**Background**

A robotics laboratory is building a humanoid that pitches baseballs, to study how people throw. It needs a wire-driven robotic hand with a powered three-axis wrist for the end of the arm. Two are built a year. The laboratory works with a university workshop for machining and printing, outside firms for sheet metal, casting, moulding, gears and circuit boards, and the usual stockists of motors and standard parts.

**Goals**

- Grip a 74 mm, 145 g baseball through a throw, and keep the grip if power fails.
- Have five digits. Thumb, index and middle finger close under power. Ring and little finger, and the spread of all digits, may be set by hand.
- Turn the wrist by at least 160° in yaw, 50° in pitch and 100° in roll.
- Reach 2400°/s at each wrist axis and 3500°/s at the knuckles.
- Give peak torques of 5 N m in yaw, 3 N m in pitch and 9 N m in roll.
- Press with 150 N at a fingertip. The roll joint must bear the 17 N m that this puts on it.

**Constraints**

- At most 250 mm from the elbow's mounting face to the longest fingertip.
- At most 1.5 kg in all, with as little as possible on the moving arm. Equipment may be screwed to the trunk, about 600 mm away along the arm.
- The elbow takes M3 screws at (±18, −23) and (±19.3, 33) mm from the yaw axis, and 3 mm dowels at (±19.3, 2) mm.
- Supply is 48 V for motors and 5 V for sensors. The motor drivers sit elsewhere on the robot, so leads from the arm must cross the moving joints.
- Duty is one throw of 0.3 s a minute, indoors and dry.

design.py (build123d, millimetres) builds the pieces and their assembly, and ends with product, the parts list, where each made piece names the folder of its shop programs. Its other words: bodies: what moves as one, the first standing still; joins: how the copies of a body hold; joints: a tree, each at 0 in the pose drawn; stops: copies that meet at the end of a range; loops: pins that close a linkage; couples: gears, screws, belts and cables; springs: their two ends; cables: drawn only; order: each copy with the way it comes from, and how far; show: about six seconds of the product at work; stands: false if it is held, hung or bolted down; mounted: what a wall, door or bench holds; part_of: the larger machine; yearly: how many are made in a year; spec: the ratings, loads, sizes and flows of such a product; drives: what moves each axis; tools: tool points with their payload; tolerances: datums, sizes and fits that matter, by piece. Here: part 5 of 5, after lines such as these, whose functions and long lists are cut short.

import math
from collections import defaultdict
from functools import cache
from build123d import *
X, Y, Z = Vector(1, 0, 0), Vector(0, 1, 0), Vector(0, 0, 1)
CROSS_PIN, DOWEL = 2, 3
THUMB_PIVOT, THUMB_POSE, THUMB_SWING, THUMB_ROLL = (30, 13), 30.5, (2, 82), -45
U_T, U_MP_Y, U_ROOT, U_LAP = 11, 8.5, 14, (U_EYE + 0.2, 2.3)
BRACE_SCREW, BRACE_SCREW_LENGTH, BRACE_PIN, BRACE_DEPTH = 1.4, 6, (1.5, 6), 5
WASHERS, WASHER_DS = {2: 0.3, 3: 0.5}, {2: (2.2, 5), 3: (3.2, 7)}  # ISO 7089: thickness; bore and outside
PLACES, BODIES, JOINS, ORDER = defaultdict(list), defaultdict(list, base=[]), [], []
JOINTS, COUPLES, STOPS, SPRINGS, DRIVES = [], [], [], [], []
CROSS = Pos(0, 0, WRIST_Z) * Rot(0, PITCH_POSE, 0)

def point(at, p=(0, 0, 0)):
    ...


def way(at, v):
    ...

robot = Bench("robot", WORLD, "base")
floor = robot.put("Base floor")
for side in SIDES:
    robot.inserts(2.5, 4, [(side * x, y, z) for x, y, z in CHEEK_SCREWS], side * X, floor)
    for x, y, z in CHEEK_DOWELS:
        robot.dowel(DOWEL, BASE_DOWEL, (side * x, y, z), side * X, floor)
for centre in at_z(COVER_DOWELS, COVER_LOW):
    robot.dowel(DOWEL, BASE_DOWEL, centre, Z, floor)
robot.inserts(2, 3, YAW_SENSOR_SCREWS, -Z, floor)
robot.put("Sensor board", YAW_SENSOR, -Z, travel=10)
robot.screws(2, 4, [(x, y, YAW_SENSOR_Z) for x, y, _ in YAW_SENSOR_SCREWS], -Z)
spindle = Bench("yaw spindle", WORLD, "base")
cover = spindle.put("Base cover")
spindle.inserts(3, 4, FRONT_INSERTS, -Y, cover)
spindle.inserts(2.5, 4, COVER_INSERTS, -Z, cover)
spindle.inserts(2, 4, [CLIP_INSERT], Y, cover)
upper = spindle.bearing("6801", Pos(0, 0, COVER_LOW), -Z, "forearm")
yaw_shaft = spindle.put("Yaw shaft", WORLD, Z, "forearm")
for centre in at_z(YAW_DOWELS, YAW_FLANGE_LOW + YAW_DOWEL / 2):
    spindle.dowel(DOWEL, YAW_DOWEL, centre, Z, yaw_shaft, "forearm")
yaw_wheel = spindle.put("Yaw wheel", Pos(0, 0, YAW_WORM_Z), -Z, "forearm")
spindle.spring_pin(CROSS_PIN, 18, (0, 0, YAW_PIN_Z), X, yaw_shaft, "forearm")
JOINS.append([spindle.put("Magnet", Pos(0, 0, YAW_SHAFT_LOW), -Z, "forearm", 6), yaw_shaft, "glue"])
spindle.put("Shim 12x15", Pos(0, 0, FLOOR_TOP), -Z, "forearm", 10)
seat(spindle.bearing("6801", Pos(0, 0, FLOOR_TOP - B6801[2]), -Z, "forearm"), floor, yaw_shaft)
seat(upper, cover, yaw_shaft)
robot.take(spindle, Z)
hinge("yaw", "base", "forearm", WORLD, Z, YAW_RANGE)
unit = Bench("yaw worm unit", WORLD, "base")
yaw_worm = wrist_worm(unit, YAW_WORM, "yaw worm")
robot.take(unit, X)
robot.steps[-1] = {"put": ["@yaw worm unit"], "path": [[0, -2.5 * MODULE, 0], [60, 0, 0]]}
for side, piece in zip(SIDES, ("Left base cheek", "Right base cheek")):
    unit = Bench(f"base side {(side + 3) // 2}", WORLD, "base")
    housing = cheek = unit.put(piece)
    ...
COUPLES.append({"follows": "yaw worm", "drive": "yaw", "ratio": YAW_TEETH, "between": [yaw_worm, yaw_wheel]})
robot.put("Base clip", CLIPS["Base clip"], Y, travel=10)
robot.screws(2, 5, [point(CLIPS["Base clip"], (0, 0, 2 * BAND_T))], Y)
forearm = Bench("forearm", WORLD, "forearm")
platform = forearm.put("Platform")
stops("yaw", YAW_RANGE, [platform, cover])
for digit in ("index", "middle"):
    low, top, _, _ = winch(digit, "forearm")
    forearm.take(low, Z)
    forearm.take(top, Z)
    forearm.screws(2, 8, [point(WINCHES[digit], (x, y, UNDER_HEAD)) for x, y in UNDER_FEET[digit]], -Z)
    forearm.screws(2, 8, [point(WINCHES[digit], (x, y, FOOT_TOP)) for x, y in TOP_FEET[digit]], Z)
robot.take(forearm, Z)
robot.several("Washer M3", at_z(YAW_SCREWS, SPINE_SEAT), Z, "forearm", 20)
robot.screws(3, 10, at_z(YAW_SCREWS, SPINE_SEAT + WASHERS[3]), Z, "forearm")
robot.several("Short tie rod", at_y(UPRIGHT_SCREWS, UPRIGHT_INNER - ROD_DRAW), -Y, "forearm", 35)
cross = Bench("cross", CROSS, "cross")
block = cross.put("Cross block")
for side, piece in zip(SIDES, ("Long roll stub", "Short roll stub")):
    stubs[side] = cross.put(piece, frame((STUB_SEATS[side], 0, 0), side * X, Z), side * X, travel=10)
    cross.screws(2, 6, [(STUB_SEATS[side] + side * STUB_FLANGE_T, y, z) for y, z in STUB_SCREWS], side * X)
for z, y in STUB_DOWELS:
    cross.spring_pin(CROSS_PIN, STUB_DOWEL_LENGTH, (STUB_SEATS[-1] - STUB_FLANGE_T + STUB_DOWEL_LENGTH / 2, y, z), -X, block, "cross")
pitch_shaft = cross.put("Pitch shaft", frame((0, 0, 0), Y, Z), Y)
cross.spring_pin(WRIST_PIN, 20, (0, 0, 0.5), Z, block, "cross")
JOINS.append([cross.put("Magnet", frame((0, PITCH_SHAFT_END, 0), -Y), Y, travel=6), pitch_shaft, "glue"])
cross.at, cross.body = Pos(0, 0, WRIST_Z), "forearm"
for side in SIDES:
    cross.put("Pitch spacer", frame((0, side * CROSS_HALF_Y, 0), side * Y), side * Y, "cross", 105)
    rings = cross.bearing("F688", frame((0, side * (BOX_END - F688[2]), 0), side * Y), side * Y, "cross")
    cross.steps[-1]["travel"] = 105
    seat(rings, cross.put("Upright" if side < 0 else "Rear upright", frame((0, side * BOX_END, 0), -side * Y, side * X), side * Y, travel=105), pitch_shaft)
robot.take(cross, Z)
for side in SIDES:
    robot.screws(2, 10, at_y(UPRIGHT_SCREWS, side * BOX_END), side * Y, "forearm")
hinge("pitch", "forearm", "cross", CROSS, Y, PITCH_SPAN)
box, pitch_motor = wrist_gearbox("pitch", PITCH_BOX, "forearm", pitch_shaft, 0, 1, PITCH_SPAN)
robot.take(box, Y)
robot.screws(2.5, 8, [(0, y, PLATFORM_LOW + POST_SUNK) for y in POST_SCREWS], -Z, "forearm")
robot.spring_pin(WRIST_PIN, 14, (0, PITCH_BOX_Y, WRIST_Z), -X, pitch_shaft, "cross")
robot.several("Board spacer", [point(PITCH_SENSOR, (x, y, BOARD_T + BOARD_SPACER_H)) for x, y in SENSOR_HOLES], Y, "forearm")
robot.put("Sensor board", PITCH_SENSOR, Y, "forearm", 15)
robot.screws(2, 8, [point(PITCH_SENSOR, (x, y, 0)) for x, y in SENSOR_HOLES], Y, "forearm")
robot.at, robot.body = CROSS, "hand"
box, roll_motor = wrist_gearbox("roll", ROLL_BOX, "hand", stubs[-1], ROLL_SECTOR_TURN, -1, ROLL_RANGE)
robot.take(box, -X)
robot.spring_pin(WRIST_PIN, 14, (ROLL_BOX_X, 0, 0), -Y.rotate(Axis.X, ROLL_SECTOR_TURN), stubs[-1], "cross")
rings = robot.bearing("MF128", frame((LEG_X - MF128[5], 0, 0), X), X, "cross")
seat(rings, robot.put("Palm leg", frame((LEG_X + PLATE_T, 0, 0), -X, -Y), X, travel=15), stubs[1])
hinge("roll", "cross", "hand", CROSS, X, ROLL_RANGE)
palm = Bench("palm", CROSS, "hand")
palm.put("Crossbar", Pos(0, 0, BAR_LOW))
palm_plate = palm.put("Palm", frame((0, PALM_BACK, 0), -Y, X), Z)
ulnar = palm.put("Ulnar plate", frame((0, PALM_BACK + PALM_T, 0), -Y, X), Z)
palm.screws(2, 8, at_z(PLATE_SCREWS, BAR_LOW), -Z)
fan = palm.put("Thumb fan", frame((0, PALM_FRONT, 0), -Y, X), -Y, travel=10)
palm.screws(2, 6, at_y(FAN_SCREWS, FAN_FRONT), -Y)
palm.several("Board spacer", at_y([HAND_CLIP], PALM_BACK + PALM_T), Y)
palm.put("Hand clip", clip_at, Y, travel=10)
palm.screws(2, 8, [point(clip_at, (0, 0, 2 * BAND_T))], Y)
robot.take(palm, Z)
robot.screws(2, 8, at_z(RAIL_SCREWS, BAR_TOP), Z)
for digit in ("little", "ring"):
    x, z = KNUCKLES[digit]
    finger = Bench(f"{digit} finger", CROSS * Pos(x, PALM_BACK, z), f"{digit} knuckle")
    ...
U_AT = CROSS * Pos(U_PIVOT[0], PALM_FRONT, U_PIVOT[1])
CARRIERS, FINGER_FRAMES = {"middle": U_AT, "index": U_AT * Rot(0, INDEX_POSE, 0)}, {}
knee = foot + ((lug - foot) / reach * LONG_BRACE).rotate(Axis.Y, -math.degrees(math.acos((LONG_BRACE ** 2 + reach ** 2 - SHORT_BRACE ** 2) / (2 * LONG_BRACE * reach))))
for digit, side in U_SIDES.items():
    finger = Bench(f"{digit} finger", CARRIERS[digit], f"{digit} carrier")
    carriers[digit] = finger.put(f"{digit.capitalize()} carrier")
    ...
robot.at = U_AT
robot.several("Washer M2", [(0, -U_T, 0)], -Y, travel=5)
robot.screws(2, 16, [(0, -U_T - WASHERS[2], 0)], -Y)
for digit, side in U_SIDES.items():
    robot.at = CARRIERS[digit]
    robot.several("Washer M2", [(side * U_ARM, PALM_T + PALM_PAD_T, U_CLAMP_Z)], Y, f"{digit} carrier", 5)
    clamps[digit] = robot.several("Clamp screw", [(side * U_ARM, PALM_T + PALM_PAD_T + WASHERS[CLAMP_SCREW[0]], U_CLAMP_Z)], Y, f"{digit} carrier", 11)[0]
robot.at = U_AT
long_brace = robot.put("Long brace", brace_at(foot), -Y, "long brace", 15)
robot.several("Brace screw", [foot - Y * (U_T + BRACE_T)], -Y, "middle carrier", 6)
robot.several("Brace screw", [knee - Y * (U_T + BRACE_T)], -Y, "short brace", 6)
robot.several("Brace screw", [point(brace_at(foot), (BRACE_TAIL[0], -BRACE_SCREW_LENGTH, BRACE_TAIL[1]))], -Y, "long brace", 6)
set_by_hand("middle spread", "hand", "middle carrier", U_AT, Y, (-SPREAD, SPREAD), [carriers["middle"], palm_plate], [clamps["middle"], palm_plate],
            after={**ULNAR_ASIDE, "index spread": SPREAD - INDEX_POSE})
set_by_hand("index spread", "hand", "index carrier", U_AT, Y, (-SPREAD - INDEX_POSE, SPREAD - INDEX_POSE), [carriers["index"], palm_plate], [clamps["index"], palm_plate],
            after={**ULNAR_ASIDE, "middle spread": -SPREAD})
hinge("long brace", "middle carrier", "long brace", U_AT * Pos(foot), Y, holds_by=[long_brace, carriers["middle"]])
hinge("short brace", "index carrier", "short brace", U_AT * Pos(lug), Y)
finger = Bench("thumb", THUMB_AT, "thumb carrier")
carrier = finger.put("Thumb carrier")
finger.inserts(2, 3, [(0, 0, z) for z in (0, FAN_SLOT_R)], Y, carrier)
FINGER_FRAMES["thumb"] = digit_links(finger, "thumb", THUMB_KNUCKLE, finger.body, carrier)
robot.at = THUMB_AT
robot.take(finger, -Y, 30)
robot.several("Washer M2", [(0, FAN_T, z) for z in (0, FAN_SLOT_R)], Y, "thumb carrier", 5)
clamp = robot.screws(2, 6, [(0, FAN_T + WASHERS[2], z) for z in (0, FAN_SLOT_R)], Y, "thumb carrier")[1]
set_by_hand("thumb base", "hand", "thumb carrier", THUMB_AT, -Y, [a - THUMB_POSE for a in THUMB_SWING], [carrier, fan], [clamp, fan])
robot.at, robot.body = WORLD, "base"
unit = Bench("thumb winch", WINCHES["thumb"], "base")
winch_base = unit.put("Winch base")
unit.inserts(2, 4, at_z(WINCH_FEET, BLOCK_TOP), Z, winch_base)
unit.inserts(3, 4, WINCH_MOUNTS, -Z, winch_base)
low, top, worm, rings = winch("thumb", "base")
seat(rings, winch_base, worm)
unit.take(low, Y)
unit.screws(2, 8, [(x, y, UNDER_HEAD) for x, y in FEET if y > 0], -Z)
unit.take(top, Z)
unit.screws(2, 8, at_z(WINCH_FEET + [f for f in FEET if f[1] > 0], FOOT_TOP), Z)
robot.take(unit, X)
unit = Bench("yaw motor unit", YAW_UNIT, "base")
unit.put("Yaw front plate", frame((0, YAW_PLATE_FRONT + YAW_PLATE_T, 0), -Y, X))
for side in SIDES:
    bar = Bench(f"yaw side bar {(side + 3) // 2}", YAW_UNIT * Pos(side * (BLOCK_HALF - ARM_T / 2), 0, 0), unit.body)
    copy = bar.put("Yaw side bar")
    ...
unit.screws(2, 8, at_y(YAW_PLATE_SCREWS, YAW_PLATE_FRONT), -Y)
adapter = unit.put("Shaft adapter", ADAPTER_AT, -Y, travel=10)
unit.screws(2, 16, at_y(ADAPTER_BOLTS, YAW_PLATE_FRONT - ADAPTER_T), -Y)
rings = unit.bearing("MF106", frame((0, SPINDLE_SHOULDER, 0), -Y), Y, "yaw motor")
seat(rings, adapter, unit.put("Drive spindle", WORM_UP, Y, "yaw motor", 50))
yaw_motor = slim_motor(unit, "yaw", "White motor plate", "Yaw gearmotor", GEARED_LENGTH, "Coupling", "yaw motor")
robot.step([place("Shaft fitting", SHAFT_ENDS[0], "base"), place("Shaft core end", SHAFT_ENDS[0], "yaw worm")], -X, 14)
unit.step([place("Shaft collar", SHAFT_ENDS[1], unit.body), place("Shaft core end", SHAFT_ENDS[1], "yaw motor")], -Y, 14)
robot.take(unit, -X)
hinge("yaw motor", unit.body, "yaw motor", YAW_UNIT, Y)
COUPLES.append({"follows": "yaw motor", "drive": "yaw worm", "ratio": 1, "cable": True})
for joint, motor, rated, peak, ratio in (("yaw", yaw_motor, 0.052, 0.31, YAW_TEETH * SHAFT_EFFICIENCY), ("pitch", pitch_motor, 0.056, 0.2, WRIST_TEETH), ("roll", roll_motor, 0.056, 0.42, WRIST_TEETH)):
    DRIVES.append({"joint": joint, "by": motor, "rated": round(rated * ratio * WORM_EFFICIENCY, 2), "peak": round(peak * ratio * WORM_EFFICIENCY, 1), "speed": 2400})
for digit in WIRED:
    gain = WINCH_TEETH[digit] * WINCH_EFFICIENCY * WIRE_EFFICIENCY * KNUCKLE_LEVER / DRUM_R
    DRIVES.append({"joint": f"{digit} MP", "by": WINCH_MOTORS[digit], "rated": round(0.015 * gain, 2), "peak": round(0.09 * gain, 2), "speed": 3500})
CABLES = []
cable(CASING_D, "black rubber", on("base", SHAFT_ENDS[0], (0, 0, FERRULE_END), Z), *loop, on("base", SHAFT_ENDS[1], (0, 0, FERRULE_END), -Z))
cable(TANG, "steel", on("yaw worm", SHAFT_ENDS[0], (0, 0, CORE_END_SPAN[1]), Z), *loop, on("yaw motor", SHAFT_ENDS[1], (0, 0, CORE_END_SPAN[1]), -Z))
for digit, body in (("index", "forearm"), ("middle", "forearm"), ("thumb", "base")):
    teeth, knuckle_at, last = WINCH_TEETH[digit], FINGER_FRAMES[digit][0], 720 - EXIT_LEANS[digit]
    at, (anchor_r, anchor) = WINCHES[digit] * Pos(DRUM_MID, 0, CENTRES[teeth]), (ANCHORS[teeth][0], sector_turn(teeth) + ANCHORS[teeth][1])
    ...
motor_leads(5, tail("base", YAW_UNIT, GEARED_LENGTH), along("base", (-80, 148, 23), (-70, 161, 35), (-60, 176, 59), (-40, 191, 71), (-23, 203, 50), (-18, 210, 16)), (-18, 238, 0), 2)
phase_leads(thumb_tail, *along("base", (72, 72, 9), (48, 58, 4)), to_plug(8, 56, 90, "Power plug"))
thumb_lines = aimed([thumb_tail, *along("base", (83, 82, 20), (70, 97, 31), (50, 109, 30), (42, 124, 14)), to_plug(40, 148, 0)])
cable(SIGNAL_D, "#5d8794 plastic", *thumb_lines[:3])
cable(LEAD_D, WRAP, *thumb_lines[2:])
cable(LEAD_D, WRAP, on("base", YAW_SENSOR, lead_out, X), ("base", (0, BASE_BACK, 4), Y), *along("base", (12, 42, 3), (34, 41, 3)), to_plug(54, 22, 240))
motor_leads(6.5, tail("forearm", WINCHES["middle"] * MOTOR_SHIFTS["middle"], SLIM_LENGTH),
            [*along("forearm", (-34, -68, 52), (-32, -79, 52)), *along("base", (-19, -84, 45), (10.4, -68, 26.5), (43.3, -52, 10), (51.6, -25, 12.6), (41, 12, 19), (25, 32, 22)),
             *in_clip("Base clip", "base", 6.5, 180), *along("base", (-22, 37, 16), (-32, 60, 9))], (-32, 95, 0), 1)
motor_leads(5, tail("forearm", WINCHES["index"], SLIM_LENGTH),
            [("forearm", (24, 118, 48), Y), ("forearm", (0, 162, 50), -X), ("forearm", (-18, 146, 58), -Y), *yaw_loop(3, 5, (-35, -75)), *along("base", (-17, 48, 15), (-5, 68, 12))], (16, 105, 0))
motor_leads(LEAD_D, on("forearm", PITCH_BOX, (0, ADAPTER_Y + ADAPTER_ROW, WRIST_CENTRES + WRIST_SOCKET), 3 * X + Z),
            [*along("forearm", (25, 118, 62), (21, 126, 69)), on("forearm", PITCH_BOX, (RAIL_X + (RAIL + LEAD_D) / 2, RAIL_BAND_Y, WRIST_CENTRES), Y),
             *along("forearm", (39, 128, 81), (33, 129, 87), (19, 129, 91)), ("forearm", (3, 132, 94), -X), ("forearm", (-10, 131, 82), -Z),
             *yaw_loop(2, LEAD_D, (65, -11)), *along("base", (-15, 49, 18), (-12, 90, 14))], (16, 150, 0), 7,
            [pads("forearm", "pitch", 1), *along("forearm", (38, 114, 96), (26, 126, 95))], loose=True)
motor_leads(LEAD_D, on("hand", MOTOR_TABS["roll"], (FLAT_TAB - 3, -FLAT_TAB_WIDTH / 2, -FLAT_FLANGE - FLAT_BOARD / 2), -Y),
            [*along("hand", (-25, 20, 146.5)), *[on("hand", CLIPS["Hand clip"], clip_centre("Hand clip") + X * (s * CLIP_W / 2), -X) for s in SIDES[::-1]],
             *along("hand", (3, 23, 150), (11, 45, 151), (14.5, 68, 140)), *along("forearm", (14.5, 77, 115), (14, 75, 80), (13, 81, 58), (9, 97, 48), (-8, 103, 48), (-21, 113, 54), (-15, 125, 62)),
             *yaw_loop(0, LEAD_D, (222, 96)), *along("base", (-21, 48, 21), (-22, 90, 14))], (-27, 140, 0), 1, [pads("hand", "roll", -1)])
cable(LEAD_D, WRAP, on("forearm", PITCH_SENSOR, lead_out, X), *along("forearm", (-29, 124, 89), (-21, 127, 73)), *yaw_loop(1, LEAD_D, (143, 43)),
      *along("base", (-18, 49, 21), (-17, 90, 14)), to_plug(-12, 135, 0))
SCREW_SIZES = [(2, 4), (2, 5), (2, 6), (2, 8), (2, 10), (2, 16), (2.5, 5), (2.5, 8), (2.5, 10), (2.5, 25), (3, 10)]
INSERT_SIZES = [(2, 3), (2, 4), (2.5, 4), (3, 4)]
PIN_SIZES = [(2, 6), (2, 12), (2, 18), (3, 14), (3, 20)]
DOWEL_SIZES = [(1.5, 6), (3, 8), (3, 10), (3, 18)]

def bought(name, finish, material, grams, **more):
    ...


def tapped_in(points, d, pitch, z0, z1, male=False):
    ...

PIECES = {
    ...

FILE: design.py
    "MF128 inner ring": bought("flanged ball bearing MF128ZZ 8x12x3.5", "steel", "steel", 0.4),
    "F688 outer ring": bought("flanged ball bearing F688ZZ 8x16x5, 570 N static", "steel", "steel", 3),
    "F688 inner ring": bought("flanged ball bearing F688ZZ 8x16x5, 570 N static", "steel", "steel", 1.5),
    "6801 outer ring": {"bought": "BEARING 6801"},
    "6801 inner ring": {"bought": "BEARING 6801"},
    "Magnet": {"bought": "MAGNET 6x2.5"},  # magnetised across its diameter
    "Screw nipple": bought("solderless screw nipple 4 x 9 for line to 1 mm", "blackened steel", "steel", 0.8),
    "Sheath ferrule": bought("end ferrule 3 x 4 for 2.4 mm sheath", "stainless steel", "brass", 0.1),
    "Wire crimp": bought("stop sleeve 3 x 3 for 0.7 mm line", "aluminium", "aluminium", 0.05),
    **{f"Screw M{d}x{length}": {"bought": f"ISO4762 M{d}x{length}", "finish": "blackened steel"} for d, length in SCREW_SIZES},
    **{f"Insert M{d}x{length}": {"bought": f"INSERT M{d}x{length}"} for d, length in INSERT_SIZES},
    **{f"Spring pin {d}x{length}": {"bought": f"slotted spring pin ISO 8752 {d} x {length}", "finish": "blackened steel", "material": "spring steel"} for d, length in PIN_SIZES},
    **{f"Dowel {d}x{length}": {"bought": f"ISO2338 {d}x{length}", "finish": "blackened steel" if d == DOWEL else "steel"} for d, length in DOWEL_SIZES},
    "Clamp screw": {"bought": "ISO4762 M2x10", "finish": "blackened steel"},
    "Hinge screw": {"bought": "ISO7045 M2x8", "finish": "blackened steel"},
    "Brace screw": bought("thread-forming screw for plastics 1.4 x 6", "stainless steel", "steel", 0.07, threads=tapped_in([(0, 0)], BRACE_SCREW, -0.45, 0, -BRACE_SCREW_LENGTH, male=True)),
    "Set screw M2x3": {"bought": "ISO4026 M2x3"},
    "Set screw M3x3": {"bought": "ISO4026 M3x3"},
    "Nut M2": {"bought": "ISO4032 M2"},
    "Shim 6x9": bought("shim ring 6 x 9, 0.1 to 0.6 thick as the end play asks", "stainless steel", "stainless steel", 0.05),
    "Shim 12x15": bought("shim ring 12 x 15, 0.1 to 0.6 thick as the end play asks", "stainless steel", "stainless steel", 0.15),
    **{f"Washer M{d}": {"bought": f"ISO7089 M{d}"} for d in WASHERS},
}
# A 74 mm ball lies against the U and on the thumb's first pad, with the thumb set lowest and the ring finger set against its side. Index, middle finger and thumb close
# round it to about 48/40/2, 62/37/0 and 0/48/15 degrees, which takes the wire of the free bends in GRIP. With a friction of 0.8 on the pads, that holds 39 N in the
# weakest direction. Roll at peak current asks 25 N; yaw and roll at top speed in a throw 28 to 36 N, against 46 to 53 N in those directions
BALL_AT, GRIP = (29, -45.5, 37.5), {"index MP": 55, "middle MP": 65, "thumb MP": 28}
BY_HAND = {"thumb base": THUMB_SWING[0] - THUMB_POSE, "ring MP": 75, "ring DIP": 30, "little MP": 85, "little PIP": 40}
OPEN = dict.fromkeys(GRIP, 0)

product = {
    "name": "Wire-driven pitching hand with three-axis wrist",
    "yearly": 2,
    "pieces": PIECES,
    "bodies": dict(BODIES),
    "joins": JOINS,
    "joints": JOINTS,
    "stops": STOPS,
    "loops": [{"between": ["long brace", "short brace"], "at": point(U_AT, knee - Y * U_T), "axis": way(U_AT, Y)}],
    "couples": COUPLES,
    "springs": SPRINGS,
    "drives": DRIVES,
    "tools": [{"on": "Palm-1", "at": point(CROSS, BALL_AT), "payload_kg": 0.145}],  # a baseball in the grip
    "cables": CABLES,
    "order": ORDER + robot.steps,
    "stands": False,
    "mounted": ["Left base cheek-1", "Right base cheek-1", "Winch base-1", "Yaw side bar-1", "Yaw side bar-2"],  # the cheeks on the elbow, the others on the trunk
    "part_of": "pitching humanoid robot",
    "tolerances": {"together": [["Platform", "Yaw shaft"]]},  # both dowels carry the yaw torque, so their holes stay round and are reamed through flange and platform as a pair
    "show": [
        {"move": BY_HAND, "seconds": 0.7},
        {"move": GRIP, "seconds": 0.6},
        {"move": {"yaw": -45, "pitch": 15, "roll": -62}, "seconds": 1.2},
        {"move": {"yaw": 60, "pitch": -25, "roll": 52}, "seconds": 0.8},
        {"move": OPEN, "seconds": 0.4},
        {"move": {"yaw": 0, "pitch": 0, "roll": 0, **dict.fromkeys(BY_HAND, 0)}, "seconds": 1.1},
        {"move": {"index MP": 90, "middle MP": 90}, "seconds": 0.7},
        {"move": {**OPEN, "thumb MP": 60}, "seconds": 0.7},
        {"move": OPEN, "seconds": 0.4},
    ],
    "spec": {
        "grams": 1145,
        "size": [None, None, 220],
        "volts": 48,
        "mates": [["Shaft nipple-1", "M12x1"], ["Shaft adapter-1", "M12x1"]],
        "loads": [{"joint": "yaw", "newton_metres": 5}, {"joint": "pitch", "newton_metres": 3}, {"joint": "roll", "newton_metres": 17},
                  {"on": "Middle distal link-1", "newtons": 150, "way": [0, 1, 0], "at": point(FINGER_FRAMES["middle"][-1], (0, -4.7, 11))}],
    },
}
